# Seabed harvesting ROV

**Who needs it, and why**
- Shellfish farms pay divers to pick sea cucumbers, urchins and scallops. Dives are short, costly and risky.
- The buyer is an integrator that fits the vehicle to one farm, runs its own software on it and trains the crew. We expect to sell 5 a year.

**What it does**
- A tethered underwater vehicle picks animals one at a time, unharmed, and brings them up in a net.

**Targets**
- Works at 50 m in sea water, over silt that must not be stirred up.
- Takes animals up to 75 mm across and 2.5 kg (weight in air).
- Grasps them at least 75 mm below its own underside while hovering.
- Works for 30 minutes at full power on one charge.
- At most 950 mm wide, 1,100 mm long and 850 mm high on deck, net and tether aside.
- At most 70 kg in air, for the boat's light davit.
- Takes a 150 N knock from a rock or the boat's side, and a 300 N pull on the tether.
- If power fails or the pilot presses stop, every drive drops out and the vehicle rises unaided.

**Must fit**
- The farm's landing-net bags: 220 mm mouth, 330 mm deep, up to 50 N when full.
- The farm's 6 mm tether: one pair for data, one for the stop loop.
- The integrator's PC/104 computer stack, 90 x 96 mm, which its engineers must be able to take out and refit.
- Charging on deck without opening a sealed housing.

**Cost**
- Build cost under €50,000 each at this volume. Special tooling under €3,000 in all.

**Who makes it**
- We are a small subsea equipment firm with machining, sheet-metal, welding, laminating and electronics benches. Suppliers nearby offer casting, moulding, printing, rubber work, coating and cable assembly.

---

## What the seabed and the boat ask

At 50 m the water presses with 0.5 MPa. I count the 2.5 kg catch at its full weight, 25 N, although most of that vanishes under water. The knock is 150 N, the net pulls 50 N and the tether 300 N. Silt matters most: a clouded camera ends the dive.

## Picking and swimming without a cloud

| Choice | Taken | Alternative, and why it loses |
|---|---|---|
| Picking | Arm with a two-cup cage | Suction: a 100 mm hose at 1 m/s moves 7.9 l/s, with silt in it |
| Travel | Two undulating side fins | Level thrusters: 11 N from a 60 mm duct is a 2 m/s jet along the ground |
| Depth and tilt | Four upright thrusters | Fins alone give little lift when hovering |
| Arm motors | In a dry base | A motor at the elbow adds 0.43 kg at 196 mm and another sealed housing |
| Cover | Vacuum-formed ASA | Hand-laid laminate needs a tool too, and far more labour per cover |

The vehicle floats slightly light. To stay down, the thrusters push it down and so throw their water up, away from the silt. That holds until the net carries about 6 N of wet catch. For a full net the vehicle must get 50 N / 9.1 N per litre = 5.5 litres more foam, plus some to carry the heavier thrusters and the arm's brakes, and thrusters that push down more than 50 + 6 = 56 N; room, trim and current have to be worked out.

## Five dry rooms and a little foam

The main hull is a 236 mm aluminium tube with a 4.5 mm wall. Even an endless tube of that section buckles only at 2E/(1−ν²) × (t/D)³ = 1.1 MPa, twice the working pressure. It lies high, with skid and arm low, so that the vehicle rights itself. Two fin pods, a belly box and the arm base are separate housings, so one leak does not drown everything.

Four foam blocks under the shell hold 6.2 litres. I estimate 60.2 kg against 60.8 kg of displaced water, which leaves it 0.6 kg light. A 2.1 kg brass block slides 100 mm in the stern: ±1 N m, enough for about 9.6 N of wet catch in the net, 104 mm aft of the middle.

## An arm that gives way before it breaks

The shoulder is 345 mm above the skid's sole. The upper arm is 196.5 mm long, and the cups' centre is 300 mm past the elbow. Leaning 18° and 30° forward of plumb, they reach 187 + 260 − 345 = 102 mm below the sole, forward of the skid's cross tube. The cups' mouth is 88 mm clear inside its rim, for 75 mm animals.

| Axis | Needs | Has |
|---|---|---|
| Waist, heeled 20° | 25 N × 0.55 m × sin 20° = 4.7 N m | 8 N m |
| Shoulder | 25 N × 0.497 m = 12.4 N m, plus the arm | 8 × 44/20 = 17.6 N m, rated 17 |
| Elbow | 25 N × 0.30 m = 7.5 N m | 12 N m |
| Wrist, cage shut | 25 N × 0.051 m = 1.3 N m | 1.8 N m |
| Jaws | 25 N × 0.108 m = 2.7 N m | 4 N m |
| Fin ray | 0.4 N m (estimate) | 1.2 N m |
| Trim weight, on end | 20 N | 150 N |

Waist, shoulder and elbow each have the same type of bought gear motor. Each drives through a slip clutch, set to 12 N m, or 6.5 N m at the elbow. The elbow's setting protects its belt: 6.5 × 37/20 = 12 N m on a 15.3 mm pulley radius pulls 785 N.

The worst push that no clutch relieves is sideways, with the cups straight under the waist. There 150 N × 0.61 m = 92 N m loads two bearings 24 mm apart with up to 4.0 kN, against 5 kN static. It stresses the 20 mm stainless shaft to 117 MPa.

## Six rays a side

A whole wave over five bays puts neighbours 72° apart in phase. At 30° of swing they differ by at most 2 × 30° × sin 36° = 35°, which the folded silicone must follow. Twelve rays would halve the step but double the servos and shaft seals. Cost decides the servo: a standard 40 x 20 mm type, dry inside the pod, instead of twelve sealed underwater ones. Each shaft leaves through two lip seals and turns its ray by a mitre pair.

## Materials and processes for five a year

| Pieces | Material | Process | What it asks of the shape |
|---|---|---|---|
| Hull, caps, cartridges | 6061-T6 | Turned | Hull seats cut after the waist boss is welded in |
| Shafts | 316 | Turned, ground | Most are ground where bearings, bushes or seals run |
| Pods, belly box, arm base, beams | 6061-T6 | Milled | Pockets open to one side, corners 7 mm or more |
| Forearm | Acetal | Milled | Thick walls |
| Tray, brackets, shelves | 5052-H32 | Laser-cut, bent | One thickness, straight bends |
| Rays; jaw levers | 6061-T6; 316 | Laser-cut, reamed | Flat profiles |
| Shell | ASA | Vacuum-formed | Draws off upward |
| Nose, cage cups, guards | PA12 | Powder-printed | No tool |
| Skid sides | HDPE, 20 mm | Routed | Rounded windows |
| Floats | Foam | Sawn | Straight prisms |
| Spur wheels | Bronze on stainless pinions | Hobbed | Keyed hubs |

The tooling limit rules out moulds. The shell's forming tool is the one large special tool.

## Bought parts, cables and the stop

I buy motors, servos, thrusters, bearings, seals, cameras, sonar, lamps and battery packs. Two 24 V packs feed the hull, arm and thrusters; each pod has its own 8.4 V pack. The stop loop runs through two relays: one drops the drive rail, the other disables the pods. The computer stays on.

Most outside leads have plugs that pass the holes on their way, so housings are closed and tested before cabling. The pods' and arm's cables are potted into the stern cap and plug in at their far ends. The arm's cable has a loop for the waist's turn. A wire grip and shackle take the tether's pull to the stern rack, so no plug carries it.

## Building it, and getting back in

Housings are tested empty and fitted out on the bench. The pods are bolted to two beams, and the hull is clamped to them by hoops. The arm base hangs on the waist shaft by one M10 screw, and the limb follows. Then come skid, thrusters, cables, nose, shell and net.

For service the shell lifts off over the eye bolts, the stern cap's outside cables are unplugged and the stern rack is unscrewed. The stern cap then draws out the whole electronics tray, and a blind-mate dock unplugs the rest. Charge port, main switch and vent are reached through a hand hole in the shell.

## Check against the brief

The model below still lacks the extra foam with its stronger thrusters, the bag's straps and the arm's brakes. All three hold up its release.

| Target | Verdict |
|---|---|
| 50 m | Plain hull tube met, at 1.1 MPa or more; its waist opening, the seals and all housings to be tested |
| No silt cloud | Missed while the bag trails or holds more than about 6 N of wet catch; with both cured, to be tested |
| 75 mm, 2.5 kg | Met under water: 88 mm mouth; every arm axis above its need. Unharmed isn't shown: the two jaws share a peak of 6 N m and can squeeze with 3 N m / 0.108 m = 28 N at the cups' middle, more nearer the pivots, so their current limit has to be set by trials on animals |
| 75 mm below the underside | Met: 102 mm to the cups' centre |
| 30 minutes | Main packs met with the present thrusters: 0.85 × 21 Ah / 26 A = 41 minutes. From the same ducts, 56 N instead of 43 takes (56/43)^1.5 = 1.5 times their 12 A. That makes 32 A in all and 33 minutes, and the packs' protection boards must pass more than their 2 × 15 A, the thrusters' fuse more than its 15 A. This is to be tested. A fin pack lasts 30 minutes only if its servos average under 0.85 × 7 Ah / 0.5 h = 12 A, against a peak of 18 A; if they measure more, it must grow |
| 950 x 1,100 x 850 mm | Met: about 857 x 990 x 750, over fins, shackle and eyes |
| 70 kg | About 60 kg by estimate, against my first budget of 52; to be weighed |
| 150 N knock | Thruster shelf met for a side knock: 150 N × 144 mm on 30 x 6 mm is 120 MPa, and 5052-H32 yields at 160 or more. Knocks on it fore and aft, and on nose and shell, are to be tested. Cups, at about 35 MPa of 45, and the rest of the arm to be tested. Fins to be tested: a ray backs off its servo at 3.4 N m / 0.168 m = 20 N |
| 300 N on the tether | Met for a pull aft: grip rated 1 kN, shackle 2.5 kN, and the rack's edge bears 3.4 MPa in shear, where it yields at about 90. A pull up or down bends the rack and is to be tested |
| Stop, then rise | Drives drop out. With an empty net the rise, on 0.6 kg of buoyancy, is to be tested; missed with more than about 6 N of wet catch aboard, until the extra foam is in. A full net then leaves the same 0.6 kg, to be tested too |
| Net, tether, computer, charging | All fit: a 216 mm hoop for the 220 mm mouth, a 6 mm tether clamp, 90 x 96 mm cards on the tray that draws out, a charge port outside. But strapped up the bag keeps only 330 − 198 = 132 mm of its depth, so a full load is to be tried. A full net is missed if its 50 N is weight under water: thrusters and buoyancy lift 43 + 6 = 49 N, and the trim block balances only about 9.6 N. With the extra foam, buoyancy alone lifts 56 N by estimate |
| Cost and tooling | Not costed: all parts and the forming tool have to be priced before release; served by the formed shell, printed nose and standard fin servos |

The model has these weak spots:
- The thrusters lift about 43 N in all (estimate). That serves a catch that is light under water, not a gripper and net full of stones.
- The farm's bag hangs 300 mm below the sole, deeper than the cups, so its end trails on the ground during picking. Straps slung under it between the cross tubes must hold it up by at least 300 − 102 = 198 mm; what it then holds has to be tried. Where they are made fast has to be worked out together with the arm's fold, as the cups pass close over the front cross tube.
- With the shoulder at 8° and the elbow at 128°, the cups reach 0.6 mm below the top of the front cross tube with the jaws 18° open, and 2.2 mm with them shut, and rub on it as the waist turns. Before a folded arm turns, the controller must bring the upper arm level, the elbow to 130° and the jaws shut. The cups then clear the tube by 645 − 300 × sin 130° − 51 − 360.5 = 3.7 mm. It must also keep the wrist straight over the tube, or a cup strikes tube and bag.
- The arm has no brakes. It must be folded before it leaves the water: in air the loaded shoulder has almost no margin at full reach. Shoulder and elbow motors must get brakes that close when power goes, or the arm can drop on someone on deck; the base must be widened for them, and the belly box moved forward out of its turn.
- The fins' mitre gears run wet and need rinsing after each dive. Bare, they could nip a finger, so a printed guard covers each pair, with 4 mm slots for the rinse. Over the last pair on each side the skid's post closes the guard's top.

design.py (build123d, millimetres) builds the pieces and their assembly, and ends with product, the parts list, where each made piece names the folder of its shop programs. Part 1 of 5:

FILE: design.py
"""Seabed harvesting ROV: two undulating fins, four upright thrusters, and a belly arm with a cage gripper."""
import functools
import math

from build123d import *


# ---- Fits and fasteners
RUN = 0.04  # off a shaft that turns or slides
GRIP = 0.008  # on a shaft under a bearing
SPIGOT = 0.1  # off a pilot
LEAD_IN = 0.5
PITCH = {3: 0.5, 4: 0.7, 5: 0.8, 6: 1.0, 8: 1.25, 10: 1.5, 16: 1.5, 20: 1.5, 22: 1.5}
FINE = (16, 20, 22)
CORE = {3: 2.5, 4: 3.3, 5: 4.2, 6: 5.0, 8: 6.8, 10: 8.5, 16: 14.5, 20: 18.5, 22: 20.5}
CLEAR = {3: 3.4, 4: 4.5, 5: 5.5, 6: 6.6, 10: 10.5}
# DIN 6885 A, by the shaft's diameter: width, height, length, depth in the shaft and in the hub. The hollow 20 takes a low key
KEYS = {8: (2, 2, 10, 1.2, 1), 12: (4, 4, 18, 2.5, 1.8), 16: (5, 5, 20, 3, 2.3), 20: (5, 3, 18, 1.9, 1.2)}
PIN, SMALL_PIN = 4, 2  # ISO 8752 and ISO 8748
RIM, GROOVE_AT, LID_SCREW_AT = 13, 3.5, 9  # every lid's flange, measured from its pocket
CORD, GROOVE_WIDE, GROOVE_DEEP, LID_PILOT = 2, 2.8, 1.5, 2

# ---- Skid. The vehicle hangs on its sling, with the bottom of the net on z = 0
SOLE = 300
SKID_X, SKID_T = 275, 20
SKID_HALF = [(255, 25), (283, 0), (370, 0), (367, 32), (327, 131), (305, 524), (245, 524), (245, 405)]
SKID_WINDOWS = [[(110, 72), (308, 72), (268, 220), (110, 220)], [(22, 255), (248, 255), (240, 372), (22, 372)]]
SKID_MIDDLE = [(-60, 72), (60, 72), (60, 220), (-60, 220)]
SKID_CORNER, WINDOW_CORNER = 9, 16
TUBE_D, TUBE_WALL, TUBE_YS, TUBE_Z = 25, 2.5, (-12, 220), 348
TUBE_FLANGE_T, TUBE_BOLT = 6, 25
FENDER_SIZE, FENDER_CORNER, FENDER_EDGE, FENDER_Y, FENDER_Z, FENDER_BOLT, FENDER_SEAT = (72, 96, 30), 30, 10, -324, 361, 20, 16
NET_X, NET_R, NET_WIRE, NET_CORDS, NET_MESH, LASHING_ASIDE = 28, 108, 6, 36, 16, 20
NET_Y, LASHING = sum(TUBE_YS) / 2, (TUBE_D + NET_WIRE) / 2 + 1.4
NET_Z = TUBE_Z - math.sqrt(LASHING ** 2 - (TUBE_YS[1] - NET_Y - NET_R) ** 2)
LASHING_X, LASHING_Y = NET_R * math.sin(math.radians(LASHING_ASIDE)), TUBE_YS[1] - NET_Y - NET_R * math.cos(math.radians(LASHING_ASIDE))
NET_SHAPE = [(NET_R, -3.7), (92, -38), (76, -94), (70, -164), (68, -262), (50, -318), (22, 1.2 - NET_Z)]  # lower half

# ---- Chassis
BEAM_Y, BEAM_T = 280, 12
SKID_BOLT_ZS = (789, 812)
RAIL_X, RAIL_W, RAIL_T, RAIL_Z, RAIL_YS = 100, 20, 12, 750, (-372, 440)
RAIL_TOP = RAIL_Z + RAIL_T
HOOP_R, HOOP_BOLT_X, HOOP_FOOT, HOOP_GAP, HOOP_TOP = 132, 141, 12, 0.5, 132
EYE_X, SLING_X, SLING_Z = 40, 17, 1365
RACK_T, RACK_BOLT_YS = 5, (350, 428)
LAMP_X, LAMP_Y, LAMP_BOLT = 180, 365, 19
CABLE_WAY, CABLE_WAY_D = (116, -82), 28
PLUG_WAY = 18  # passes the 14 mm plug on a lamp's or thruster's lead
TETHER_D, TETHER_Y, TETHER_CLAMP_X, TETHER_CLAMP_BOLT, TETHER_END = 6, 428, 45, 12, (15, 640, 12)
SHACKLE_BAR, SHACKLE_JAW, SHACKLE_LEG = 6, 12, 19
GRIP_EYE_R, GRIP_WIRE, GRIP_MESH_ZS, GRIP_ASIDE, GRIP_Y = 12, 3, (-260, -60), 4.6, 445
ANODE_X, ANODE_Z, ANODE_T, SMALL_ANODE_T = 150, 800, 10, 5

# ---- Main hull
HULL_Z, HULL_D, HULL_BORE, HULL_HALF = 880, 236, 229, 300
HULL_INSIDE = 227  # bored right through; it buckles at 37 bar, and 50 m is 5
HULL_SEAT = 17  # the caps' seats, which are cut after welding
HULL_FLANGE_D, HULL_FLANGE_T, HULL_BOLT_CIRCLE, HULL_BOLTS = 250, 13, 240, 8
CAP_T, CAP_SPIGOT, CAP_RECESS = 14, 16, 206
CAP_CORD, CAP_GROOVE_WIDE, CAP_GROOVE_DEEP, CAP_GROOVE_Z = 3.53, 4.4, 2.7, -8
BOW_PORTS, TRUNK_PORT = [(-60, 45), (-20, 45), (60, 45)], (20, 45)
STERN_PORTS = [(-72, 45), (-36, 45), (0, 45), (36, 45), (72, 45), (-78, 8)]
SWITCH_PORT, CHARGE_PORT, VENT_PORT, DEPTH_PORT = (-42, 78), (0, 78), (42, 78), (78, 8)
HANDLE_BOLT, HANDLE_DROP = 66, 66
PROBE_SIZE, PROBE_DROP = (16, 10, 3), 107.5  # wet when 1 mm of water lies in the bilge
DOCK_Z, DOCK_SIZE, DOCK_BOLT, DOCK_EAR = 78, (56, 18), 35, 3.5
BOSS_D, BOSS_Z, BOSS_H = 82, 756, 22
TRAY_Z, TRAY_T, TRAY_HALF, TRAY_YS, TRAY_LIP, TRAY_TAB, TRAY_TAB_HALF = 830, 3, 85, (-270, HULL_HALF), 22, 36, 74
TRAY_TOP = TRAY_Z + TRAY_T
TAB_BOLT_XS, TAB_BOLT_Z, TRAY_LIP_BACK, TRAY_SLOT = (-65, -40, 40, 65), 26, 20, 36
TRAY_HORN = [(TRAY_LIP_BACK, TRAY_LIP), (55, TRAY_LIP), (12, 118), (0, 118), (0, 108)]  # aft from the tray's bow end, and up
BULKHEAD_T, BULKHEAD_D = 10, HULL_INSIDE - 2
HEAVY_PORT = 16  # M16 x 1.5, for the trunk and the charger
PACK_SIZE, PACK_X, PACK_Y, PAD_FITTED = (57, 140, 70), 50, -170, 5
STRAP_T, STRAP_W, STRAP_BOLT_X, STRAP_HALF = 1.5, 30, 84, 91
COMPUTER_Y, COMPUTER_Z, COMPUTER_WALL = -26, 52, 98
COMPUTER_HOLES = [(-40.0, -42.9), (40.0, -42.9), (-36.2, 42.9), (37.5, 42.9)]  # PC/104
POWER_AT, POWER_SIZE, POWER_HOLE_IN, STANDOFF = (50, -2), (60, 140), 4.5, 10
POWER_PLUGS = {"left pack": (-9.5, -62), "right pack": (9.5, -62), "left thermistor": (-24, -56.5), "right thermistor": (-24, -49), "charge": (-24, -15), "pods": (-20, 52),
               "thrusters": (-15.5, -3), "arm": (-20, 12), "waist": (-20, 27), "lamps": (-20, 40), "computer": (24, -25), "switch": (24, -36), "monitor": (25, -12),
               "stop": (10, 62), "leak": (-10, 62), "alarm": (0, 62)}
IMU_AT, IMU_BOLT = (55, 92), 16
MODEM_AT, MODEM_SIZE, MODEM_BOLT = (-66, 160), (24, 70, 30), 28
WAIST_DRIVER_AT, DRIVER_BOLT = (-55, 60), 26
BOARD_T = 1.6
TRIM_Y, TRIM_AXIS, TRIM_TRAVEL, TRIM_ROD, TRIM_ROD_X, TRIM_SOCKET = 200, 34, 100, 8, 38, 6
TRIM_WEIGHT, TRIM_PLATE, TRIM_FOOT_X = (104, 60, 40), (100, 60, 10), 26
TRIM_HALF = (TRIM_WEIGHT[2] + TRIM_TRAVEL) / 2
NEMA_HOLES, NUT_BOLT = 31, 8  # NEMA 17

# ---- Shell: half outlines from bow to stern, from the rim up to the crown; the skin is faired inside them
SHELL_Z, WING_Z, CROWN_Z, SHELL_WALL = 830, 883, 1025, 3
SHELL_LINES = [
    (SHELL_Z, [(32, -535), (98, -478), (138, -388), (205, -372), (300, -352), (300, -285), (300, 0), (300, 285), (300, 410), (205, 420), (130, 428), (45, 436)]),
    (846, [(32, -533), (97, -476), (137, -386), (204, -369), (298, -349), (298, -284), (298, 0), (298, 284), (298, 408), (204, 418), (129, 426), (45, 434)]),
    (868, [(30, -527, 876), (94, -472, 876), (136, -382), (201, -360), (291, -337), (291, -276), (291, 0), (291, 276), (291, 400), (203, 413), (128, 421), (44, 429)]),
    (WING_Z, [(29, -518, 893), (92, -466, 891), (135, -378, 883), (192, -344), (262, -316), (264, -255), (264, 0), (264, 255), (264, 370), (190, 395), (124, 410), (43, 420)]),
    (WING_Z, [(28, -510, 903), (90, -460, 900), (134, -374, 887), (180, -336), (234, -302), (234, -235), (234, 0), (234, 235), (234, 340), (178, 380), (120, 402), (42, 413)]),
    (WING_Z, [(27, -502, 912), (88, -454, 908), (133, -370, 889), (168, -330), (204, -291), (204, -215), (204, 0), (204, 215), (204, 315), (166, 365), (116, 394), (41, 406)]),
    (WING_Z, [(26, -494, 921), (86, -448, 916), (131, -366, 893), (154, -325), (166, -280), (166, -200), (166, 0), (166, 200), (166, 290), (152, 348), (112, 386), (40, 399)]),
    (940, [(22, -455, 952), (72, -420, 952), (112, -362, 948), (135, -318, 942), (141, -270), (141, -190), (141, 0), (141, 190), (141, 275), (132, 330), (96, 368), (34, 380)]),
    (1021, [(14, -370, 1015), (44, -358, 1016), (68, -335, 1018), (84, -305), (88, -260), (88, -180), (88, 0), (88, 180), (88, 260), (82, 310), (60, 338), (21, 348)]),
    (CROWN_Z, [(2, -305), (6, -303), (9, -298), (11, -285), (12, -250), (12, -170), (12, 0), (12, 170), (12, 250), (11, 283), (8, 296), (3, 300)]),
]  # stern and crown
SHELL_SCREW_X, EYE_HOLE, NOTCH_W = 219, 40, 74
BOW_SCREWS = [(171, -371, 865), (121, -410, 884)]
HAND_HOLE, HAND_HOLE_Y, HAND_HOLE_CORNER = (140, 62), 357, 20
SHELL_RIM_T, SHELL_RIM_W, GLUE_LINE = 5, 14, 0.1
FLOAT_SECTION, FLOAT_HALF = [(124, 845), (284, 845), (284, 860), (272, 872), (238, 872), (238, HULL_Z), (124, HULL_Z)], 270
STERN_FLOAT_SECTION, STERN_FLOAT_Y, STERN_FLOAT_HALF = [(130, 834), (264, 834), (264, 846), (230, HULL_Z), (130, HULL_Z)], 314, 26

# ---- Nose
NOSE_TOP, NOSE_BACK, NOSE_WALL, NOSE_DECK = 824, -345, 3, 8
NOSE_LINES = [
    (NOSE_TOP, [(30, -529), (93, -474), (133, -395), (139, -340), (139, -260), (40, -260)]),
    (800, [(30, -522), (93, -470), (133, -395), (139, -340), (139, -260), (40, -260)]),
    (750, [(34, -487), (96, -458), (131, -395), (137, -340), (137, -260), (40, -260)]),
    (700, [(36, -455), (94, -438), (127, -392), (133, -340), (133, -260), (40, -260)]),
    (654, [(34, -430), (88, -418), (118, -385), (126, -340), (126, -264), (40, -264)]),
    (650, [(16, -385), (40, -380), (56, -365), (60, -340), (60, -300), (24, -300)]),
]
EAR, EAR_BLEND = [(128, 712), (128, 819), (171, 819), (171, 785)], [(146, 760), (131, 712)]
EAR_VENT, NOSE_SEAM, SLOT_KEEL = (-372, 785), (1, 1), (30, 7)
EAR_T, NOSE_BOLT_YS = 18, (-352, -365)
CAMERA_AT, CAMERA_DIP, CAMERA_X, CAMERA_D, CAMERA_L = (0, -440, 762), 30, 48, 44, 70
NOSE_WINDOW, NOSE_SLOT, NOSE_SLOT_V, CHEEK, CHEEK_AT = (156, 46), (132, 12), -87, (34, 84), (106, -60)
MOUTH_DEPTH, WINDOW_FLARE, SLOT_FLARE = 70, (4, 8, 64), (18, 2, 56)  # to each side, at the brow and at the sill
BRACKET_T, BRACKET_BOLT_Y, BRACKET_NOTCH, BRACKET_TOP, BRACKET_SLOT = 3, -330, (108, 20), 22, 7
SONAR_Y, SONAR_BOLT_X, SONAR_FOOT, SONAR_RING_T = -492, 29.5, 18, 8

# ---- Thrusters
THRUSTER_X, THRUSTER_Y, THRUSTER_Z, THRUSTER_BOLT = 341, 281, 724, 17
LEFT_HANDED = ("left bow", "right stern")  # these propellers turn against the other two, so that their torques cancel
SHELF_T, SHELF_BEND, SHELF_W, SHELF_DROP, SHELF_BOLT, SHELF_BOLT_DROP = 6, 9, 52, 44, 14, 31
SHELF_WINDOW, SHELF_WINDOW_X, SHELF_WINDOW_DROP = 22, -24, 22

# ---- Belly box; its own z points down from its top
BELLY_Y, BELLY_POCKET, BELLY_CORNER, BELLY_WALL, BELLY_H, BELLY_ROOF, BELLY_FLANGE, BELLY_LID_T = -171, (314, 50), 9, 4, 78, 14, 6, 8
PORT_D, WINDOW_D, WINDOW_T, PORT_RING_D, PORT_RING_T, PORT_BOLT_CIRCLE, PORT_SEAL_D = 28, 44, 6, 62, 9, 53, 36
CONNECTOR_X, ESC_X, BELLY_CAMERA_BOLT = 108, 66, 22
BELLY_PORT_Y, BELLY_PORT_Z, BELLY_END = 11, 40, 8
BELLY_PROBE = (-125, -BELLY_POCKET[1] / 2, 70)

# ---- Fins. A pod's own x runs along it, y up, z outward from the faces that carry the forks
FIN_X, FIN_Z = 223, 790
RAYS, RAY_PITCH, RAY_SWING, WAVE_STEP = 6, 90, 37, 21
RAY_ANGLES = {side: [5 + WAVE_STEP * k for k in wave] for side, wave in (("right", (0, -1, -2, -1, 0, 1)), ("left", (-1, -2, -1, 0, 1, 0)))}
RAY_XS = [(k - (RAYS - 1) / 2) * RAY_PITCH for k in range(RAYS)]
RAY_LENGTH, RAY_T, RAY_EYE, RAY_EYE_OUT, RAY_ASIDE, RAY_BOLTS = 168, 8, 8, 3, 8.5, (50, 87, 124, 161)
DRIVE_XS = [x + RAY_ASIDE for x in RAY_XS]
MEMBRANE_T, MEMBRANE_ROOT, MEMBRANE_HEM, FOLD_SPREAD, FOLD_R, STRIP_T = 1.5, 42, 6, 35, 4.5, 1.5
BILLOW = [(-6, 6), (24, 1)]  # a panel's slack at its free edge: from its middle toward the higher ray, and degrees under the lower one
FORK_XS, FORK_H, FORK_BASE, FORK_L, FORK_PILOT, PIVOT_Z = (-27.5, 26), 20, 16, 45, 2, 37
FORK_GAP, FORK_BOLTS, PIVOT_XS = (-13.5, 21), (-23, 15), (-18.5, FORK_XS[1])  # a pivot is shorter than the room between two forks
FIN_GUARD_R, FIN_GUARD_T, FIN_GUARD_XS, FIN_GUARD_ZS = 14.5, 2, (-13, -3), (12, 20.5, 33)  # skirt and hood; foot, end plate's sill and skirt's brim
FIN_GUARD_SLOTS, FIN_GUARD_SCREW, FIN_GUARD_POST = (3, 11, 19), (6, 24.5), (10, 50.5)  # the skid's post stands over the last guard from here
FIN_SHAFT, FIN_BUSH, FIN_SEAL, FIN_BEARING = 6, 8, (16, 5), (13, 5)  # bearing 686
FIN_JOURNAL, FIN_BEARING_ZS, FIN_SEAL_ZS, FIN_SHAFT_ZS = FIN_SHAFT + GRIP, (-22, -17), (-12, -7), (-38.5, 28)  # m5 journals, sliding H7 seats and MC5 clearance
SPLINE_TEETH, SPLINE_DS, SPLINE_L, SPLINE_FIT = 25, (5.4, 5.9), 4, 0.01  # the standard servo's 25T spline, a push fit
SPLINE_HEAD, SPLINE_DRILL, SPLINE_HOLE, FIN_SHOULDER = (10, 10), 5.5, 7, 8
# Mitre pairs, stainless on bronze. Flanks: 280 MPa cruising, 480 at the fins' rating, 590 at the wrist's. Roots: 125 MPa at the 3 N m peak
MITRE_MODULE, MITRE_TEETH, MITRE_MOUNT, MITRE_FACE, MITRE_PIN_Z = 1.5, 16, 20, 6, 4
POD_HALF, POD_MID, POD_POCKET, POD_CORNER = BEAM_Y - BEAM_T / 2, 10, 58, 7
POD_BACK, POD_FLOOR, POD_STEP, POD_LEDGE, POD_FLANGE, POD_MOUTH, POD_LID_T = -20, -24, -35, -47, -73, -81, 4
POD_WELL, POD_BOLTS = 41, [(-17, -41), (37, -41)]
SERVO_HOLES = [(x, POD_MID + y) for x in (-5, 5) for y in (-24, 24)]  # standard servo, 48 x 10
FIN_BOARD_X, FIN_PACK_X = DRIVE_XS[2] + RAY_PITCH / 2, DRIVE_XS[1] + RAY_PITCH / 2
FIN_PLUGS = {**{k: (-22 + 8 * k, 13) for k in range(RAYS)}, "pack": (-26, -12), "link": (28, 5), "thermistor": (18, -20.3), "leak": (9, -20.3)}
POD_PORT, POD_BOSS_X, POD_BOSS_Z = (248, POD_MID - POD_POCKET / 2 - RIM, -65), 236, -53  # underneath, at each end
POD_PROBE = (FIN_BOARD_X + FIN_PLUGS["leak"][0], POD_MID - POD_POCKET / 2, -73)
FIN_BOARD_SIZE, FIN_BOARD_HOLES, FIN_PACK = (66, 56), [(x, y) for x in (-28, 28) for y in (-24, 24)], (66, 39, 42)
FIN_PAD, FIN_PAD_X = (36, 30, 18), -14  # the lid squeezes it to 13, which is the room for the pack's leads beside it

# ---- Arm. Shoulder and forearm angles run down from level, pointing aft
WAIST_Y, WAIST_POSE, SHOULDER_POSE, ELBOW_POSE, JAW_POSE = 44, 6, 8, 128, 18
SHOULDER_Y, SHOULDER_Z, UPPER_ARM, REACH = -80, 645, 196.5, 300  # the upper arm suits a stock belt of 501
WAIST_STOPS, SHOULDER_SWING, ELBOW_SWING, WRIST_SWING, JAW_SWING = (-95, 165), 150, 130, 90, 28
ARM_SHAFT, ARM_BUSH, SHOULDER_SHAFT, SHOULDER_BUSH, SLEEVE_D, SLEEVE_BUSH = 12, 14, 16, 18, 20, 23
WET_BORE, WET_BEARING = 15, (24, 5)  # bearing 6802, at the elbow and the jaw crank
# Drive cartridge, the same at shoulder and elbow; its own z points out of the wall
CARTRIDGE_D, CARTRIDGE_L, CARTRIDGE_FLANGE, CARTRIDGE_T, CARTRIDGE_BOLTS, CARTRIDGE_GROOVE_Z = 48, 49, 64, 6, 57, -6
ARM_BEARING, ARM_SEAL, ARM_BEARING_ZS, ARM_SEAL_ZS, ARM_LAND, SPACER_L = (24, 6), (22, 5), (-34, -13), (-4.5, 0.5), 20.5, 15  # bearing 6901
MOTOR_PLATE_T, MOTOR_PLATE_BOLTS, MOTOR_PLATE_PILOT = 8, 41, 34
MOTOR_D, MOTOR_L, MOTOR_PILOT, MOTOR_BOLTS, MOTOR_SHAFT = 32, 108, 20, 26, 8  # 32 mm planetary gearhead
MOTOR_KEY, MOTOR_KEYWAY, COUPLING_GAP, COUPLING_D, COUPLING_L = 3, 1.4, 2.5, 18, 17.5
# Each gearhead drives through a slip clutch, a tolerance ring on a keyed sleeve. Waist and shoulder slip at the gearhead's 12 N m, the elbow at 6.5, which is the belt's 785 N.
# In the picking pose the cage thus gives way at 41 N sideways and at 50 N about elbow or shoulder. A ring encoder behind each clutch keeps the joint's true angle.
CLUTCH_D, CLUTCH_L, CLUTCH_GROOVE_D, CLUTCH_W, CLUTCH_WAVES, CLUTCH_TIGHT = 15, 17, 13.5, 14, 18, 0.08
ENCODER_W, ENCODER_GAP, READ_HEAD, READ_HEAD_SUNK, READ_ANGLE = 5, 0.5, (6, 13.5), 0.5, 45
MOTOR_Z = -CARTRIDGE_L - MOTOR_PLATE_T
WAIST_D, WAIST_L, WAIST_FLANGE, WAIST_BOLTS, WAIST_PLATE_BOLTS = 56, 58, 80, 69, 49
WAIST_JOURNAL, WAIST_TRACK, WAIST_SEAL, WAIST_BEARING, WAIST_BEARING_ZS, WAIST_LAND = 20, 25, (35, 5), (42, 12), (-43, -19), 37  # bearing 6004
WAIST_MOTOR_Z, WAIST_SPACER_L = -WAIST_L - MOTOR_PLATE_T, WAIST_BEARING_ZS[1] - WAIST_BEARING_ZS[0] - WAIST_BEARING[1]
CLIP_GROOVE_D, CLIP_GROOVE_W, CLIP_T = 19, 1.3, 1.2  # DIN 471 20
DISC_D, DISC_ZS, DISC_SPIGOT, DISC_SEAL_D, DISC_DOWEL, DISC_DOWEL_R = 44, (7, 13), (16, 5), 24, 4, 17.5  # the shaft's end, which the base's lid is bolted to
STOP_PIN, STOP_PIN_L, STOP_PIN_Z, STOP_LUG_W, STOP_LUG_R = 6, 30, -11, 12, 41
STOP_ANGLE = 180 - (WAIST_STOPS[1] - WAIST_STOPS[0]) / 2 - math.degrees(math.asin((STOP_LUG_W + STOP_PIN) / WAIST_BOLTS))
MODULE, PINION_TEETH, SHOULDER_TEETH, ELBOW_TEETH, BACKLASH = 2, 20, 44, 37, 0.12
GEAR_X, GEAR_FACE, GEAR_HUB = 100, 12, 9
BELT_PITCH, BELT_W, BELT_X, PULLEY_TEETH = 3, 25, -40, (32, 40)  # AT3
PULLEY_HALF = BELT_W / 2 + 2
PULLEY_HUB, PULLEY_KEY_Z = -PULLEY_HALF - 5, -12  # the small pulley's set screw and key
PULLEY_BOSS, PULLEY_BOLTS = 35, 30  # the large pulley is bolted to the yoke
AXLE_FIT, AXLE_END, AXLE_FLATS, AXLE_BUSH = 0.015, 31, 13, 17  # g6
ECCENTRIC, ECCENTRIC_D, COLLAR_D, COLLAR_T, ARM_TIP = 1.2, 20, 28, 7, 16  # the belt's tensioner
ARM_WEBS, ARM_WINDOW, ARM_TIES, SHOULDER_PIN_ZS = (56, 97, 138), 36, (77, 158), (-6.5, 6.5)
BELT_GUARD_RS, BELT_GUARD_T, GUARD_TAB_T = (18.3, 21.7), 1.5, 2
GEAR_GUARD_T, GEAR_GUARD_X, GUARD_EAR_T = 2, 120, 3
GUARD_EARS = {1: [(-20, 674), (-115, 689)], -1: [(-44, 682), (-126, 675)]}  # by side
BASE_HALF, BASE_YS, BASE_CHAMFER, BASE_ZS, BASE_FLOOR, BASE_CORNER = 90, (-143, 78), 34, (668, 728), 8, 7
BASE_SHELF_Y, BASE_SHELF, BASE_DRIVERS, BASE_PORTS = -15, 4, [(-32, 24), (32, 24)], [(-22, 710), (22, 710)]
BASE_VENT, BASE_ANODE, BASE_PROBE, BASE_PLUG = (0, 694), (-BASE_HALF, 10, 698), (-24, -24), 22
BASE_LID_T, BASE_HUB_D, BASE_HUB_H, BASE_MOTOR_Z = 8, 48, 7, 701
BASE_LID_HOLES = [(s * x, y) for s in (-1, 1) for x, y in ((27, -139), (80, -136), (86, -8), (84, 42), (48, 74))] + [(86, -84), (-86, -60)]
SHOULDER_MOTOR_Y = SHOULDER_Y + math.sqrt((MODULE * (PINION_TEETH + SHOULDER_TEETH) / 2) ** 2 - (BASE_MOTOR_Z - SHOULDER_Z) ** 2)
ELBOW_MOTOR_Y = SHOULDER_Y - math.sqrt((MODULE * (PINION_TEETH + ELBOW_TEETH) / 2) ** 2 - (BASE_MOTOR_Z - SHOULDER_Z) ** 2)
LUG_T, LUG_R = 12, 17
SLEEVE_XS = (-GEAR_X - GEAR_FACE, BELT_X + 10)
LINK_W, LINK_R = 26, 14
COLLAR_PIN_Z = (LINK_W - COLLAR_T) / 2
YOKE_HALF, YOKE_GAP, YOKE_R, YOKE_WEB, YOKE_ANODE_X = 22, 14, 19, (32, 40), 27
TENON_HALF, TENON_END, TENON_PIN, TENON_PINS = 13, 52, 6, [(46, -15), (46, 15)]  # the forearm's tenon in the yoke
TENON_REBATE = (TENON_HALF - SPIGOT / 2, YOKE_HALF + 0.2)
FOREARM_END, FOREARM_HALF, FOREARM_POCKET, FOREARM_COVER_T = 168, 22, (54, 141, 14), 2
GREASE_PLUG = (108, -FOREARM_HALF, 0)
FOREARM_COVER_HOLES = [(x, y) for x in (60, 146) for y in (-18, 18)]
JAW_SERVO_X, WRIST_SERVO_X, HAND_SERVO_PILOT, HAND_SERVO_BOLTS = 70, 118, 27, 36
CRANK_R, CRANK_D, CRANK_PIN, CRANK_ZS = 9.5, 26, 6, (-32, -4, 3)
CRANK_SEAT, CRANK_BEARING_ZS, CRANK_FLOOR, CRANK_FLOOR_X, JAW_SERVO_Z = WET_BEARING[0] - 0.05, (-30, -13), -9, 88, -34
SERVO_PIN_Z = FOREARM_HALF - MITRE_MOUNT + MITRE_PIN_Z  # the cross hole in a hand servo's shaft
CRANK_SLOT_Z = JAW_SERVO_Z + SERVO_PIN_Z + 1.5
SLIDER_XS, PUSH_HEAD = (-7.5, 22.5), 17.6  # from the crank pin
SPINDLE_XS, SPINDLE_TAIL, SPINDLE_COLLAR, SPINDLE_KEY_X, SPINDLE_BORE_X, BAR_D = (125.5, 138, 182), 8, (16, 2), 131.5, 143, 6
PALM_XS, PALM_T, PALM_SCREW_X = (169, 184, 199), 20, 176
DOG_D, DOG_L, PALM_ANODE = 3.5, 2.5, (181, 9.5)  # ISO 4028 M5
JAW_X, JAW_Y, LEVER, TOGGLE, LEVER_T, TOGGLE_T, JAW_PIN, JAW_BUSH = 192, 15, 24, 29, 6, 2, 4, 5.5
CUP_R, CUP_DEPTH, CUP_WALL, CUP_RIB, CUP_RIBS, CUP_RINGS, CUP_BOLTS = 51, 88, 3, 4.5, 14, (20, 38, 55, 70), [(36, 8), (47, 8)]
# A stone between the lips stresses a cup to 5 MPa at full grip. A knock of 50 N, at which the arm's clutches slip, gives 26 MPa at most, and 150 N along the arm 35; PA12 breaks at 45
CUP_RIM, CUP_VENT = 7, 4
CUP_SPINE, SPINE_TIP, GUSSET_TIP = 8, (-28, 72), (-30, 39)
SHANK_XS, SHANK_HALF, SHANK_WALL, SHANK_FIT, TONGUE = (31, 39), 11, 4, 0.15, (53, 2, 14)  # the cup's socket on the lever's tongue
BAR_HEAD, BAR_LENGTH, BAR_TIP = 19, 82, 4.5  # from the toggle pin
SPRING_WIRE, SPRING_D, SPRING_COILS, SPRING_FREE = 1.2, 10.5, 13, 46


def toggle_pin_x(angle):
    """Where the draw bar's pin stands along the forearm when each jaw is open by this angle."""
    a = math.radians(angle)
    return JAW_X + LEVER * math.cos(a) + math.sqrt(TOGGLE ** 2 - (JAW_Y + LEVER * math.sin(a)) ** 2)


def crank_pin(angle):
    """Where the jaw servo's crank pin stands then, from the servo's axis."""
    x = toggle_pin_x(angle) - (toggle_pin_x(0) + toggle_pin_x(JAW_SWING)) / 2
    return Vector(x, math.sqrt(CRANK_R ** 2 - x ** 2))


SPRING_FITTED = toggle_pin_x(JAW_POSE) - BAR_HEAD - SPINDLE_XS[2]

# ================================================================ Features
X, Y, Z = Vector(1, 0, 0), Vector(0, 1, 0), Vector(0, 0, 1)
CUT = Mode.SUBTRACT


def seat(origin, z=Z, x=None):
    """A place with its z, and if it matters its x, pointing the given ways."""
    return Location(Plane(origin, x_dir=x or (X if abs(Vector(z).X) < 1e-6 else Z.cross(z)), z_dir=z))


def circle_of(d, count, z=0.0, start=45):
    return [(d / 2 * math.cos(a), d / 2 * math.sin(a), z) for a in (math.radians(start + 360 * k / count) for k in range(count))]


def square_of(side, z=0.0, x=0.0):
    return [(x + a * side / 2, b * side / 2, z) for a in (-1, 1) for b in (-1, 1)]


def pair_of(x, y=0.0, z=0.0):
    return [(-x, y, z), (x, y, z)]


def mirrored(half):
    return [*half, *((-p[0], *p[1:]) for p in reversed(half))]


def outline(points, radius=0.0):
    """A polygon with rounded corners."""
    if sum(a[0] * b[1] - a[1] * b[0] for a, b in zip(points, [*points[1:], points[0]])) < 0:
        points = points[::-1]
    with BuildSketch(mode=Mode.PRIVATE) as sketch:
        Polygon(*points, align=None)
        if radius:
            fillet(sketch.vertices(), radius)
    return sketch.sketch


def oblong(length, width, radius=0.0, at=(0, 0)):
    with BuildSketch(mode=Mode.PRIVATE) as sketch:
        with Locations(at):
            if 2 * radius >= min(length, width):
                SlotOverall(max(length, width), min(length, width), rotation=90 * (width > length))
            elif radius:
                RectangleRounded(length, width, radius)
            else:
                Rectangle(length, width)
    return sketch.sketch


def band(outer, *inner):
    with BuildSketch(mode=Mode.PRIVATE) as sketch:
        add(outer)
        for opening in inner:
            add(opening, mode=CUT)
    return sketch.sketch


def wrap(first, second, distance):
    """The outline round two circles, the second at that distance along x."""
    a = math.acos((first - second) / distance)
    c, s = math.cos(a), math.sin(a)
    with BuildSketch(mode=Mode.PRIVATE) as sketch:
        with BuildLine():
            back = ThreePointArc((first * c, first * s), (-first, 0), (first * c, -first * s))
            front = ThreePointArc((distance + second * c, -second * s), (distance + second, 0), (distance + second * c, second * s))
            Line(back @ 1, front @ 0)
            Line(front @ 1, back @ 0)
        make_face()
    return sketch.sketch


def grown(shape, by):
    with BuildSketch(mode=Mode.PRIVATE) as sketch:
        add(shape)
        offset(amount=by)
    return sketch.sketch


def pad(sketch, start, end, plane=Plane.XY, mode=Mode.ADD):
    """Extrudes a sketch between two heights above a plane."""
    extrude(plane.offset(min(start, end)) * sketch, abs(end - start), dir=plane.z_dir, mode=mode)


def block(xs, ys, zs, radius=0.0, mode=Mode.ADD):
    pad(oblong(abs(xs[1] - xs[0]), abs(ys[1] - ys[0]), radius, (sum(xs) / 2, sum(ys) / 2)), *zs, mode=mode)


def turned(profile, mode=Mode.ADD):
    """Revolves (diameter, z) points about z; a third number chamfers that corner."""
    corners, points = [Vector(p[0] / 2, p[1]) for p in profile], []
    for k, (p, here) in enumerate(zip(profile, corners)):
        sides = (corners[k - 1], corners[(k + 1) % len(corners)])
        points += [here + (side - here).normalized() * p[2] for side in sides] if len(p) > 2 else [here]
    revolve(Plane.XZ * outline([(p.X, p.Y) for p in points]), Axis.Z, mode=mode)


def ring(outer, inner, start, end, mode=Mode.ADD):
    turned([(inner, start), (outer, start), (outer, end), (inner, end)], mode)


def rod(d, start, end):
    turned([(0, start), (d, start, LEAD_IN), (d, end, LEAD_IN), (0, end)])


def boss(points, out, d, height):
    with Locations(*(seat(p, out) for p in points)):
        Cylinder(d / 2, height, align=(Align.CENTER, Align.CENTER, Align.MIN))


def drill(points, out, d, depth, lead_in=0.0):
    """Holes into a face that looks toward out."""
    with Locations(*(seat(p, out) for p in points)):
        Cylinder(d / 2, depth, align=(Align.CENTER, Align.CENTER, Align.MAX), mode=CUT)
        if lead_in:
            Cone(d / 2, d / 2 + lead_in, lead_in, align=(Align.CENTER, Align.CENTER, Align.MAX), mode=CUT)


def tap(points, out, d, depth):
    """Blind threads, with the core hole two pitches deeper."""
    drill(points, out, CORE[d], depth + 2 * PITCH[d])
    drill(points, out, d, depth)


def key_seat(d, z):
    width, _, length, depth, _ = KEYS[d]
    pad(oblong(width, length, width / 2, (0, z)), d / 2 - depth, d, Plane.YZ, CUT)


def keyway(d, start, end):
    width, *_, depth = KEYS[d]
    block((0, d / 2 + depth), (-width / 2, width / 2), (start, end), mode=CUT)


def seal_line(pocket, width):
    return band(grown(pocket, GROOVE_AT + width / 2), grown(pocket, GROOVE_AT - width / 2))


def bent(points, t, inside=None):
    """The section of a sheet whose middle follows the points; the inside radius is one thickness unless it is given."""
    with BuildSketch(mode=Mode.PRIVATE) as sketch:
        with BuildLine(mode=Mode.PRIVATE) as middle:
            FilletPolyline(*points, radius=(inside or t) + t / 2)
        for edge in middle.edges():
            left, right = ([edge @ u + Z.cross(edge % u) * side * t / 2 for u in (0, 0.5, 1)] for side in (1, -1))
            with BuildLine():
                for side in (right, left[::-1]):
                    ThreePointArc(*side) if edge.geom_type == GeomType.CIRCLE else Line(side[0], side[2])
                Line(right[2], left[2])
                Line(left[0], right[0])
            make_face()
    return sketch.sketch


def faired(points, steps, closed):
    """Points on the cubic B-spline that the given ones control."""
    p = [points[-1], *points, *points[:2]] if closed else [points[0] * 2 - points[1], *points, points[-1] * 2 - points[-2]]
    spots = [(k, i / steps) for k in range(len(p) - 3) for i in range(steps)] + ([] if closed else [(len(p) - 4, 1)])
    return [(p[k] * (1 - t) ** 3 + p[k + 1] * (3 * t ** 3 - 6 * t * t + 4) + p[k + 2] * (3 * t * (1 + t - t * t) + 1) + p[k + 3] * t ** 3) / 6 for k, t in spots]


def faired_rings(lines):
    rings = [faired([Vector(*(*p, z)[:3]) for p in mirrored(half)], 3, True) for z, half in lines]
    return list(zip(*(faired(list(rib), 4, False) for rib in zip(*rings))))


def loop_through(points):
    """A smooth closed line, in two halves that meet at the same slope."""
    half, closed = len(points) // 2, [*points, *points[:2]]
    slopes = lambda start: [(closed[k + 1] - points[k - 1]) / 2 for k in (start, start + half)]
    return Wire([Edge.make_spline(closed[k:k + half + 1], slopes(k), parameters=list(range(half + 1)), scale=False) for k in (0, half)])


def ring_normal(rings, i, j):
    row = rings[i]
    return (row[(j + 1) % len(row)] - row[j - 1]).cross(rings[min(i + 1, len(rings) - 1)][j] - rings[max(i - 1, 0)][j]).normalized()


def skin(lines, wall=0.0):
    """A smooth solid lofted from an open rim to a small flat crown; with a wall, the room inside it."""
    rings = faired_rings(lines)
    if wall:
        way = math.copysign(1, lines[-1][0] - lines[0][0])
        inner = [[p - ring_normal(rings, i, j) * wall * way for j, p in enumerate(row)] for i, row in enumerate(rings)]
        inner[0] = [Vector(p.X, p.Y, lines[0][0]) for p in inner[0]]
        inner[-1] = [Vector(p.X, p.Y, lines[-1][0] - way * wall) for p in inner[-1]]
        rings = inner
    return Solid.make_loft([loop_through(row) for row in rings])


def spur_outline(teeth):
    """Involute teeth of 20 degrees, one of them on +x."""
    pitch = MODULE * teeth / 2
    base, root, tip = pitch * math.cos(math.radians(20)), pitch - 1.25 * MODULE, pitch + MODULE
    involute = lambda r: math.tan(math.acos(min(base / r, 1))) - math.acos(min(base / r, 1))
    half = lambda r: (math.pi * MODULE / 2 - BACKLASH) / (2 * pitch) + involute(pitch) - involute(r)
    spot = lambda r, a: (r * math.cos(a), r * math.sin(a))
    low = max(base, root + 0.3 * MODULE)
    radii, step, foot = [low + (tip - low) * f for f in (0, 0.15, 0.4, 0.7, 1)], 2 * math.pi / teeth, half(low) + 0.1 * MODULE / root
    with BuildSketch(mode=Mode.PRIVATE) as sketch:
        edges = []
        for a in (k * step for k in range(teeth)):
            up, down = [spot(r, a - half(r)) for r in radii], [spot(r, a + half(r)) for r in reversed(radii)]
            edges += [Edge.make_line(spot(root, a - foot), up[0]), Edge.make_spline([Vector(p) for p in up]), Edge.make_three_point_arc(up[-1], spot(tip, a), down[0]),
                      Edge.make_spline([Vector(p) for p in down]), Edge.make_line(down[-1], spot(root, a + foot)),
                      Edge.make_three_point_arc(spot(root, a + foot), spot(root, a + step / 2), spot(root, a + step - foot))]
        add(Face(Wire(edges)))
    return sketch.sketch


# ================================================================ Skid and chassis
def make_side_frame():
    """Its own x runs along the vehicle, y up from the sole."""
    with BuildPart() as part:
        pad(outline(mirrored(SKID_HALF), SKID_CORNER), 0, SKID_T)
        for window in (SKID_MIDDLE, *SKID_WINDOWS, *([(-x, y) for x, y in w] for w in SKID_WINDOWS)):
            pad(outline(window, WINDOW_CORNER), 0, SKID_T, mode=CUT)
        drill([p for z in SKID_BOLT_ZS for p in pair_of(BEAM_Y, z - SOLE, SKID_T)], Z, CLEAR[6], SKID_T)
        drill([(y + s * TUBE_BOLT, TUBE_Z - SOLE, SKID_T) for y in TUBE_YS for s in (-1, 0, 1)], Z, CLEAR[6], SKID_T)  # the middle ones drain the tubes
        drill([p for s in (-1, 1) for p in pair_of(THRUSTER_Y + s * SHELF_BOLT, THRUSTER_Z - SHELF_BOLT_DROP - SOLE, SKID_T)], Z, CLEAR[5], SKID_T)
        drill([(FENDER_Y, FENDER_Z - SOLE + s * FENDER_BOLT, SKID_T) for s in (-1, 1)], Z, 6, SKID_T)
    return part.part


def make_cross_tube():
    with BuildPart() as part:
        ring(TUBE_D, TUBE_D - 2 * TUBE_WALL, TUBE_FLANGE_T - SKID_X, SKID_X - TUBE_FLANGE_T)
    return part.part


def make_tube_flange():
    with BuildPart() as part:
        pad(oblong(2 * TUBE_BOLT + 22, 38, 16), 0, TUBE_FLANGE_T)
        drill([(s * TUBE_BOLT, 0, TUBE_FLANGE_T) for s in (-1, 0, 1)], Z, CLEAR[6], TUBE_FLANGE_T)
    return part.part


def make_fender():
    length, height, thick = FENDER_SIZE
    with BuildPart() as part:
        pad(oblong(length, height, FENDER_CORNER), 0, thick)
        fillet(part.edges().group_by(Axis.Z)[-1], FENDER_EDGE)
        bolts = [(0, s * FENDER_BOLT, thick) for s in (-1, 1)]
        drill(bolts, Z, CLEAR[6], thick)
        drill(bolts, Z, 13, thick - FENDER_SEAT)
    return part.part


def make_beam():
    """Saddle for the hull; pods, rails, skid and shell are screwed to it. Its own y is up from the hull's axis."""
    half = [(60, 744), (88, RAIL_TOP), (205, RAIL_TOP), (223, 780), (SKID_X, 780), (SKID_X, 856), (234, HULL_Z)]
    with BuildPart() as part:
        pad(outline(mirrored([(x, z - HULL_Z) for x, z in half])), -BEAM_T / 2, BEAM_T / 2)
        fillet([e for e in part.edges().filter_by(Axis.Z) if abs(e.center().X) < 230], 7)
        drill([(0, 0, BEAM_T / 2)], Z, HULL_D, BEAM_T)
        drill([p for y, z in POD_BOLTS for p in pair_of(FIN_X + z, FIN_Z + y - HULL_Z, BEAM_T / 2)], Z, CLEAR[5], BEAM_T)
        drill(pair_of(*CABLE_WAY, BEAM_T / 2), Z, CABLE_WAY_D, BEAM_T)
        drill(pair_of(ANODE_X, ANODE_Z - HULL_Z, BEAM_T / 2), Z, 6, BEAM_T)
        for s in (-1, 1):
            tap([(s * SKID_X, z - HULL_Z, 0) for z in SKID_BOLT_ZS], X * s, 6, 16)
        tap(pair_of(HOOP_BOLT_X), Y, 6, 15)
        tap(pair_of(SHELL_SCREW_X), Y, 5, 12)
        tap(pair_of(RAIL_X, RAIL_TOP - HULL_Z), -Y, 6, 15)
    return part.part


def make_hoop():
    foot = HOOP_BOLT_X + 9
    with BuildPart() as part:
        with BuildSketch(Plane.XY.offset(-BEAM_T / 2)) as plate:
            Circle(HOOP_R - 1)
            Rectangle(2 * foot, 2 * HOOP_FOOT)
            Polygon((-80, 95), (80, 95), (EYE_X + 12, HOOP_TOP), (-EYE_X - 12, HOOP_TOP), align=None)
            fillet([v for v in plate.vertices() if v.Y > 0 and abs(math.hypot(v.X, v.Y) - HOOP_R + 1) < 0.01], 4.5)
            Circle(HULL_D / 2, mode=CUT)
            with Locations((0, HOOP_GAP)):
                Rectangle(4 * foot, 2 * foot, align=(Align.CENTER, Align.MAX), mode=CUT)
        extrude(amount=BEAM_T)
        drill(pair_of(HOOP_BOLT_X, HOOP_FOOT), Y, CLEAR[6], HOOP_FOOT)
        tap(pair_of(EYE_X, HOOP_TOP), Y, 8, 15)
    return part.part


def make_rail():
    with BuildPart() as part:
        block((-RAIL_W / 2, RAIL_W / 2), RAIL_YS, (0, RAIL_T))
        for ys, d in ((NOSE_BOLT_YS, CLEAR[4]), ((BRACKET_BOLT_Y, *RACK_BOLT_YS), 5), ((-BEAM_Y, BEAM_Y), CLEAR[6]), ((BELLY_Y - 15, BELLY_Y + 15), CLEAR[5])):
            drill([(0, y, RAIL_T) for y in ys], Z, d, RAIL_T)
    return part.part


def tether_clamp_bolts(z):
    return shifted(pair_of(TETHER_CLAMP_BOLT), (TETHER_CLAMP_X, TETHER_Y), z)


def make_stern_rack():
    """Carries the lamps and anchors the tether."""
    with BuildPart() as part:
        pad(outline(mirrored([(LAMP_X + 30, 338), (LAMP_X + 30, 392), (LAMP_X - 10, RAIL_YS[1])]), 12), 0, RACK_T)
        for x, width in ((-44, 74), (44, 74), (-132, 30), (132, 30)):
            pad(oblong(width, 60, 8, (x, 386)), 0, RACK_T, mode=CUT)
        drill([p for y in RACK_BOLT_YS for p in pair_of(RAIL_X, y, RACK_T)], Z, CLEAR[5], RACK_T)
        drill([p for s in (-1, 1) for p in pair_of(LAMP_X + s * LAMP_BOLT, LAMP_Y, RACK_T)] + tether_clamp_bolts(RACK_T), Z, CLEAR[5], RACK_T)
        drill([(0, TETHER_Y, RACK_T)], Z, CLEAR[SHACKLE_BAR], RACK_T)
        drill(pair_of(LAMP_X, LAMP_Y, RACK_T), Z, PLUG_WAY, RACK_T)
    return part.part


def make_thruster_shelf():
    """Its origin is the middle of the thruster's foot; the leg lies on the skid's post."""
    back = SKID_X + SKID_T - THRUSTER_X
    with BuildPart() as part:
        pad(bent([(back + SHELF_T / 2, -SHELF_DROP), (back + SHELF_T / 2, -SHELF_T / 2), (SHELF_W / 2, -SHELF_T / 2)], SHELF_T, SHELF_BEND), -SHELF_W / 2, SHELF_W / 2, Plane.XZ)
        fillet(part.edges().filter_by(Axis.Z).group_by(Axis.X)[-1], 10)
        block((back, SHELF_WINDOW_X), (-SHELF_WINDOW / 2, SHELF_WINDOW / 2), (-SHELF_WINDOW_DROP, 0), mode=CUT)
        drill([(0, 0, 0)], Z, PLUG_WAY, SHELF_T)
        drill(circle_of(2 * THRUSTER_BOLT, 4), Z, CLEAR[4], SHELF_T)
        drill([(back, s * SHELF_BOLT, -SHELF_BOLT_DROP) for s in (-1, 1)], -X, CLEAR[5], SHELF_T)
    return part.part


def make_net_hoop():
    with BuildPart() as part:
        Torus(NET_R, NET_WIRE / 2)
    return part.part


# ================================================================ Shell and nose
def sonar_notch():
    return oblong(NOTCH_W, 3 * NOTCH_W, NOTCH_W / 2, (0, SONAR_Y - NOTCH_W))


def bow_screws():
    """Where the four screws in the shell's bow sit on its skin, and the way out at each."""
    rings = faired_rings(SHELL_LINES)
    spots = [(p, ring_normal(rings, i, j)) for i, row in enumerate(rings) for j, p in enumerate(row)]
    return [min(spots, key=lambda s: (s[0] - Vector(near)).length) for near in mirrored(BOW_SCREWS)]


def hand_hole():
    """Behind the main switch, the charge port and the vent."""
    return oblong(*HAND_HOLE, HAND_HOLE_CORNER, (0, HAND_HOLE_Y))


def make_shell():
    """It lifts off over the eye bolts."""
    with BuildPart() as part:
        add(skin(SHELL_LINES))
        add(skin(SHELL_LINES, SHELL_WALL), mode=CUT)
        pad(sonar_notch(), SHELL_Z - 1, CROWN_Z, mode=CUT)
        pad(hand_hole(), WING_Z, CROWN_Z, mode=CUT)
        for at, out in bow_screws():
            drill([at + out], out, CLEAR[4], SHELL_WALL + 2)
        drill([p for y in (-BEAM_Y, BEAM_Y) for p in pair_of(EYE_X, y, CROWN_Z + 1)], Z, EYE_HOLE, 30)
        drill([p for y in (-BEAM_Y, BEAM_Y) for p in pair_of(SHELL_SCREW_X, y, WING_Z + 1)], Z, 7, 10)
        drill([(0, y, CROWN_Z + 1) for y in (-150, 0, 150)], Z, 10, 10)  # air vents
    return part.part


def make_shell_rim():
    """Stiffens the shell's edge."""
    edge = [Vector(p.X, p.Y) for p in faired_rings(SHELL_LINES)[0]]
    inner = [p + Z.cross(edge[(k + 1) % len(edge)] - edge[k - 1]).normalized() * SHELL_RIM_W for k, p in enumerate(edge)]
    with BuildPart() as part:
        pad(Face(loop_through(edge), [loop_through(inner)]), 0, SHELL_RIM_T)
        pad(sonar_notch(), 0, SHELL_RIM_T, mode=CUT)
    return part.part


def make_float():
    """Closed-cell PVC foam of 100 kg/m3 under each wing, which leaves the vehicle 1% light in sea water, so that it comes up without power"""
    with BuildPart() as part:
        pad(outline(FLOAT_SECTION), -FLOAT_HALF, FLOAT_HALF)
    return part.part


def make_stern_float():
    """Brings the centre of buoyancy over the centre of mass when the trim weight is midway"""
    with BuildPart() as part:
        pad(outline(STERN_FLOAT_SECTION), -STERN_FLOAT_HALF, STERN_FLOAT_HALF)
    return part.part


CAMERA_PLANE = Plane(CAMERA_AT, x_dir=X, z_dir=(0, -math.cos(math.radians(CAMERA_DIP)), -math.sin(math.radians(CAMERA_DIP))))


def mouth(size, v, start, flare, wall=0.0):
    """An opening of the nose that widens outward, to a brow above and a long sill below."""
    ends = [CAMERA_PLANE.offset(n) * oblong(size[0] + 2 * (wall + side), size[1] + 2 * wall + brow + sill, 0.42 * size[1] + wall + side, (0, v + (brow - sill) / 2))
            for n, (side, brow, sill) in ((start, (0, 0, 0)), (start + MOUTH_DEPTH, flare))]
    return Solid.make_loft([end.face().outer_wire() for end in ends], ruled=True)

@functools.cache
def make_nose_right():
    with BuildPart() as room:
        add(skin(NOSE_LINES, NOSE_WALL))
        add(mouth(NOSE_WINDOW, 0, -6, WINDOW_FLARE, NOSE_WALL + 1), mode=CUT)
        add(mouth(NOSE_SLOT, NOSE_SLOT_V, 8, SLOT_FLARE, NOSE_WALL + 1), mode=CUT)
        block((-200, 200), (-600, SONAR_Y + 36), (NOSE_TOP - NOSE_DECK, NOSE_TOP + 5), mode=CUT)  # deck under the sonar
        block((RAIL_X - RAIL_W / 2, 200), (RAIL_YS[0], 0), (RAIL_Z - NOSE_DECK, RAIL_Z), mode=CUT)  # shelf under the rail
    with BuildSketch() as ear:
        with BuildLine():
            Polyline(EAR_BLEND[1], *EAR)
            ThreePointArc(EAR[-1], *EAR_BLEND)
        make_face()
        fillet(ear.vertices().group_by(Axis.X)[-1], 3)
    with BuildPart() as slot:  # a keel on its sill narrows it in the middle
        add(mouth(NOSE_SLOT, NOSE_SLOT_V, 7, SLOT_FLARE))
        with BuildSketch(CAMERA_PLANE.offset(6)):
            with Locations((0, NOSE_SLOT_V - NOSE_SLOT[1] / 2)):
                Ellipse(*SLOT_KEEL)
        extrude(amount=MOUTH_DEPTH, dir=CAMERA_PLANE.z_dir - CAMERA_PLANE.y_dir * 1.1, mode=CUT)
    with BuildPart() as part:
        add(skin(NOSE_LINES))
        pad(ear.sketch, -NOSE_BACK - 5, -NOSE_BACK + EAR_T, Plane.XZ)
        add(room.part, mode=CUT)
        block((0, 200), (-600, NOSE_BACK), (600, NOSE_TOP + 5), mode=Mode.INTERSECT)
        add(mouth(NOSE_WINDOW, 0, -7, WINDOW_FLARE), mode=CUT)
        add(slot.part, mode=CUT)
        pad(oblong(*CHEEK, 15, CHEEK_AT), -47, 60, CAMERA_PLANE, CUT)
        for v, d in ((70, 7), (40, 3)):  # air vents
            drill([CAMERA_PLANE.from_local_coords((27, v, 70))], CAMERA_PLANE.z_dir, d, 36)
        drill([(EAR[-1][0], *EAR_VENT)], X, 4, 50)
        drill([(SONAR_BOLT_X, SONAR_Y, NOSE_TOP), *((RAIL_X, y, RAIL_Z) for y in NOSE_BOLT_YS)], Z, 5, NOSE_DECK)
        width, depth = NOSE_SEAM
        for joint in part.faces().filter_by(Plane.YZ).group_by(Axis.X)[0]:  # the seam between the halves is a rebate
            outer, inner = (Pos(CAMERA_PLANE.z_dir * s * depth) * joint for s in (1, -1))
            extrude(outer.cut(inner).faces(), width / 2, dir=X, mode=CUT)
    return part.part


def make_nose_left():
    right = make_nose_right()
    with BuildPart() as part:
        add(right)
        mirror(about=Plane.YZ, mode=Mode.REPLACE)
    return part.part


def camera_bracket_line():
    """The middle of its sheet, seen from the side: tail, bend and top."""
    back = CAMERA_PLANE.from_local_coords((0, 0, -CAMERA_L - BRACKET_T / 2))
    level = RAIL_TOP + BRACKET_T / 2
    knee, top = back - CAMERA_PLANE.y_dir * (back.Z - level) / CAMERA_PLANE.y_dir.Z, back + CAMERA_PLANE.y_dir * BRACKET_TOP
    return [(BRACKET_BOLT_Y + 10, level), (knee.Y, level), (top.Y, top.Z)]


def make_camera_bracket():
    """The notch in its tail lets the bow cap come forward. Each camera's lead, with its nut and plug on it, drops in through a slot."""
    with BuildPart() as part:
        pad(bent(camera_bracket_line(), BRACKET_T), -CAMERA_X - 24, CAMERA_X + 24, Plane.YZ)
        pad(oblong(2 * RAIL_X + RAIL_W, 20, 3, (0, BRACKET_BOLT_Y)), RAIL_TOP, RAIL_TOP + BRACKET_T)
        pad(oblong(BRACKET_NOTCH[0], 2 * BRACKET_NOTCH[1], 3, (0, BRACKET_BOLT_Y + 10)), RAIL_TOP, RAIL_TOP + BRACKET_T, mode=CUT)
        drill(pair_of(RAIL_X, BRACKET_BOLT_Y, RAIL_TOP + BRACKET_T), Z, CLEAR[5], BRACKET_T)
        drill([CAMERA_PLANE.from_local_coords(p) for p in pair_of(CAMERA_X, 0, -CAMERA_L)], CAMERA_PLANE.z_dir, CLEAR[10], BRACKET_T)
        for s in (-1, 1):
            pad(oblong(BRACKET_SLOT, 2 * BRACKET_TOP, at=(s * CAMERA_X, BRACKET_TOP)), -CAMERA_L - BRACKET_T - 1, 1 - CAMERA_L, CAMERA_PLANE, CUT)
    return part.part


def make_sonar_ring():
    with BuildPart() as part:
        turned([(49, 0, LEAD_IN), (70, 0, LEAD_IN), (70, SONAR_RING_T, 1), (49, SONAR_RING_T, LEAD_IN)])
        drill(pair_of(SONAR_BOLT_X, 0, SONAR_RING_T), Z, CLEAR[4], SONAR_RING_T)
    return part.part


# ================================================================ Main hull
def make_hull_tube():
    """Its own z points aft, y up."""
    neck, land = HULL_HALF - HULL_FLANGE_T, HULL_HALF - HULL_SEAT
    with BuildPart() as part:
        turned([(HULL_BORE, -HULL_HALF, 1.5), (HULL_FLANGE_D, -HULL_HALF, LEAD_IN), (HULL_FLANGE_D, -neck), (HULL_D, -neck), (HULL_D, neck), (HULL_FLANGE_D, neck),
                (HULL_FLANGE_D, HULL_HALF, LEAD_IN), (HULL_BORE, HULL_HALF, 1.5), (HULL_BORE, land), (HULL_INSIDE, land - 2),
                (HULL_INSIDE, 2 - land), (HULL_BORE, -land)])
        for s in (-1, 1):
            tap(circle_of(HULL_BOLT_CIRCLE, HULL_BOLTS, s * HULL_HALF, 22.5), Z * s, 4, 8)
        drill([(0, -HULL_D / 2, WAIST_Y)], -Y, BOSS_D, 30)
    return part.part


def tab_holes(y, z):
    return [(x, y, z) for x in TAB_BOLT_XS]


def hull_cap(ports, heavy_port):
    seat_d = HULL_BORE - SPIGOT
    low, high, floor = CAP_GROOVE_Z - CAP_GROOVE_WIDE / 2, CAP_GROOVE_Z + CAP_GROOVE_WIDE / 2, HULL_BORE - 2 * CAP_GROOVE_DEEP
    turned([(0, 0), (CAP_RECESS, 0), (CAP_RECESS, -CAP_SPIGOT), (seat_d, -CAP_SPIGOT, 1), (seat_d, low), (floor, low), (floor, high), (seat_d, high),
            (seat_d, 0), (HULL_FLANGE_D, 0, LEAD_IN), (HULL_FLANGE_D, CAP_T, 1), (0, CAP_T)])
    drill(circle_of(HULL_BOLT_CIRCLE, HULL_BOLTS, CAP_T, 22.5), Z, CLEAR[4], CAP_T)
    drill(pair_of(HULL_BOLT_CIRCLE / 2, 0, CAP_T), Z, 5, CAP_T)  # two M5 x 25 screws jack the cap off its O-ring
    drill([(*p, CAP_T) for p in ports], Z, 10, CAP_T)  # M10 connectors and penetrators
    drill([(*heavy_port, CAP_T)], Z, HEAVY_PORT, CAP_T)
    tap([(0, 0, CAP_T)], Z, 6, 8)  # anode


def make_bow_cap():
    with BuildPart() as part:
        hull_cap(BOW_PORTS, TRUNK_PORT)
        tap(pair_of(DOCK_BOLT, DOCK_Z), -Z, 3, 8)
    return part.part


def make_stern_cap():
    with BuildPart() as part:
        hull_cap([*STERN_PORTS, SWITCH_PORT, VENT_PORT, DEPTH_PORT], CHARGE_PORT)
        tap(tab_holes(TRAY_Z + TAB_BOLT_Z - HULL_Z, 0), -Z, 4, 8.5)
        tap(pair_of(HANDLE_BOLT, -HANDLE_DROP, CAP_T), Z, 5, 9.5)
    return part.part


def waist_bolts(z=0.0):
    return circle_of(WAIST_BOLTS, 6, z, 0)


def stop_pins(z=0.0):
    return [circle_of(WAIST_BOLTS, 1, z, s * STOP_ANGLE)[0] for s in (-1, 1)]


def make_waist_boss():
    with BuildPart() as part:
        turned([(WAIST_D, 0, 1), (BOSS_D - 0.2, 0, LEAD_IN), (BOSS_D - 0.2, -BOSS_H, LEAD_IN), (WAIST_D, -BOSS_H, LEAD_IN)])
        tap(waist_bolts(), Z, 4, 12)
        drill(stop_pins(), Z, STOP_PIN + SPIGOT, 1 - STOP_PIN_Z)
    return part.part


def power_holes():
    return [(a * (POWER_SIZE[0] / 2 - POWER_HOLE_IN), b * (POWER_SIZE[1] / 2 - POWER_HOLE_IN)) for a in (-1, 1) for b in (-1, 0, 1)]


def shifted(points, by, z=0.0):
    return [(p[0] + by[0], p[1] + by[1], z) for p in points]


def strap_feet(z):
    return [p for s in (-1, 1) for p in pair_of(PACK_X, PACK_Y + s * STRAP_BOLT_X, z)]


def trim_feet(z):
    return [p for s in (-1, 1) for p in pair_of(TRIM_FOOT_X, TRIM_Y + s * (TRIM_HALF + TRIM_PLATE[2] / 2), z)]


def modem_holes(z=0.0):
    return [(0, s * MODEM_BOLT, z) for s in (-1, 1)]
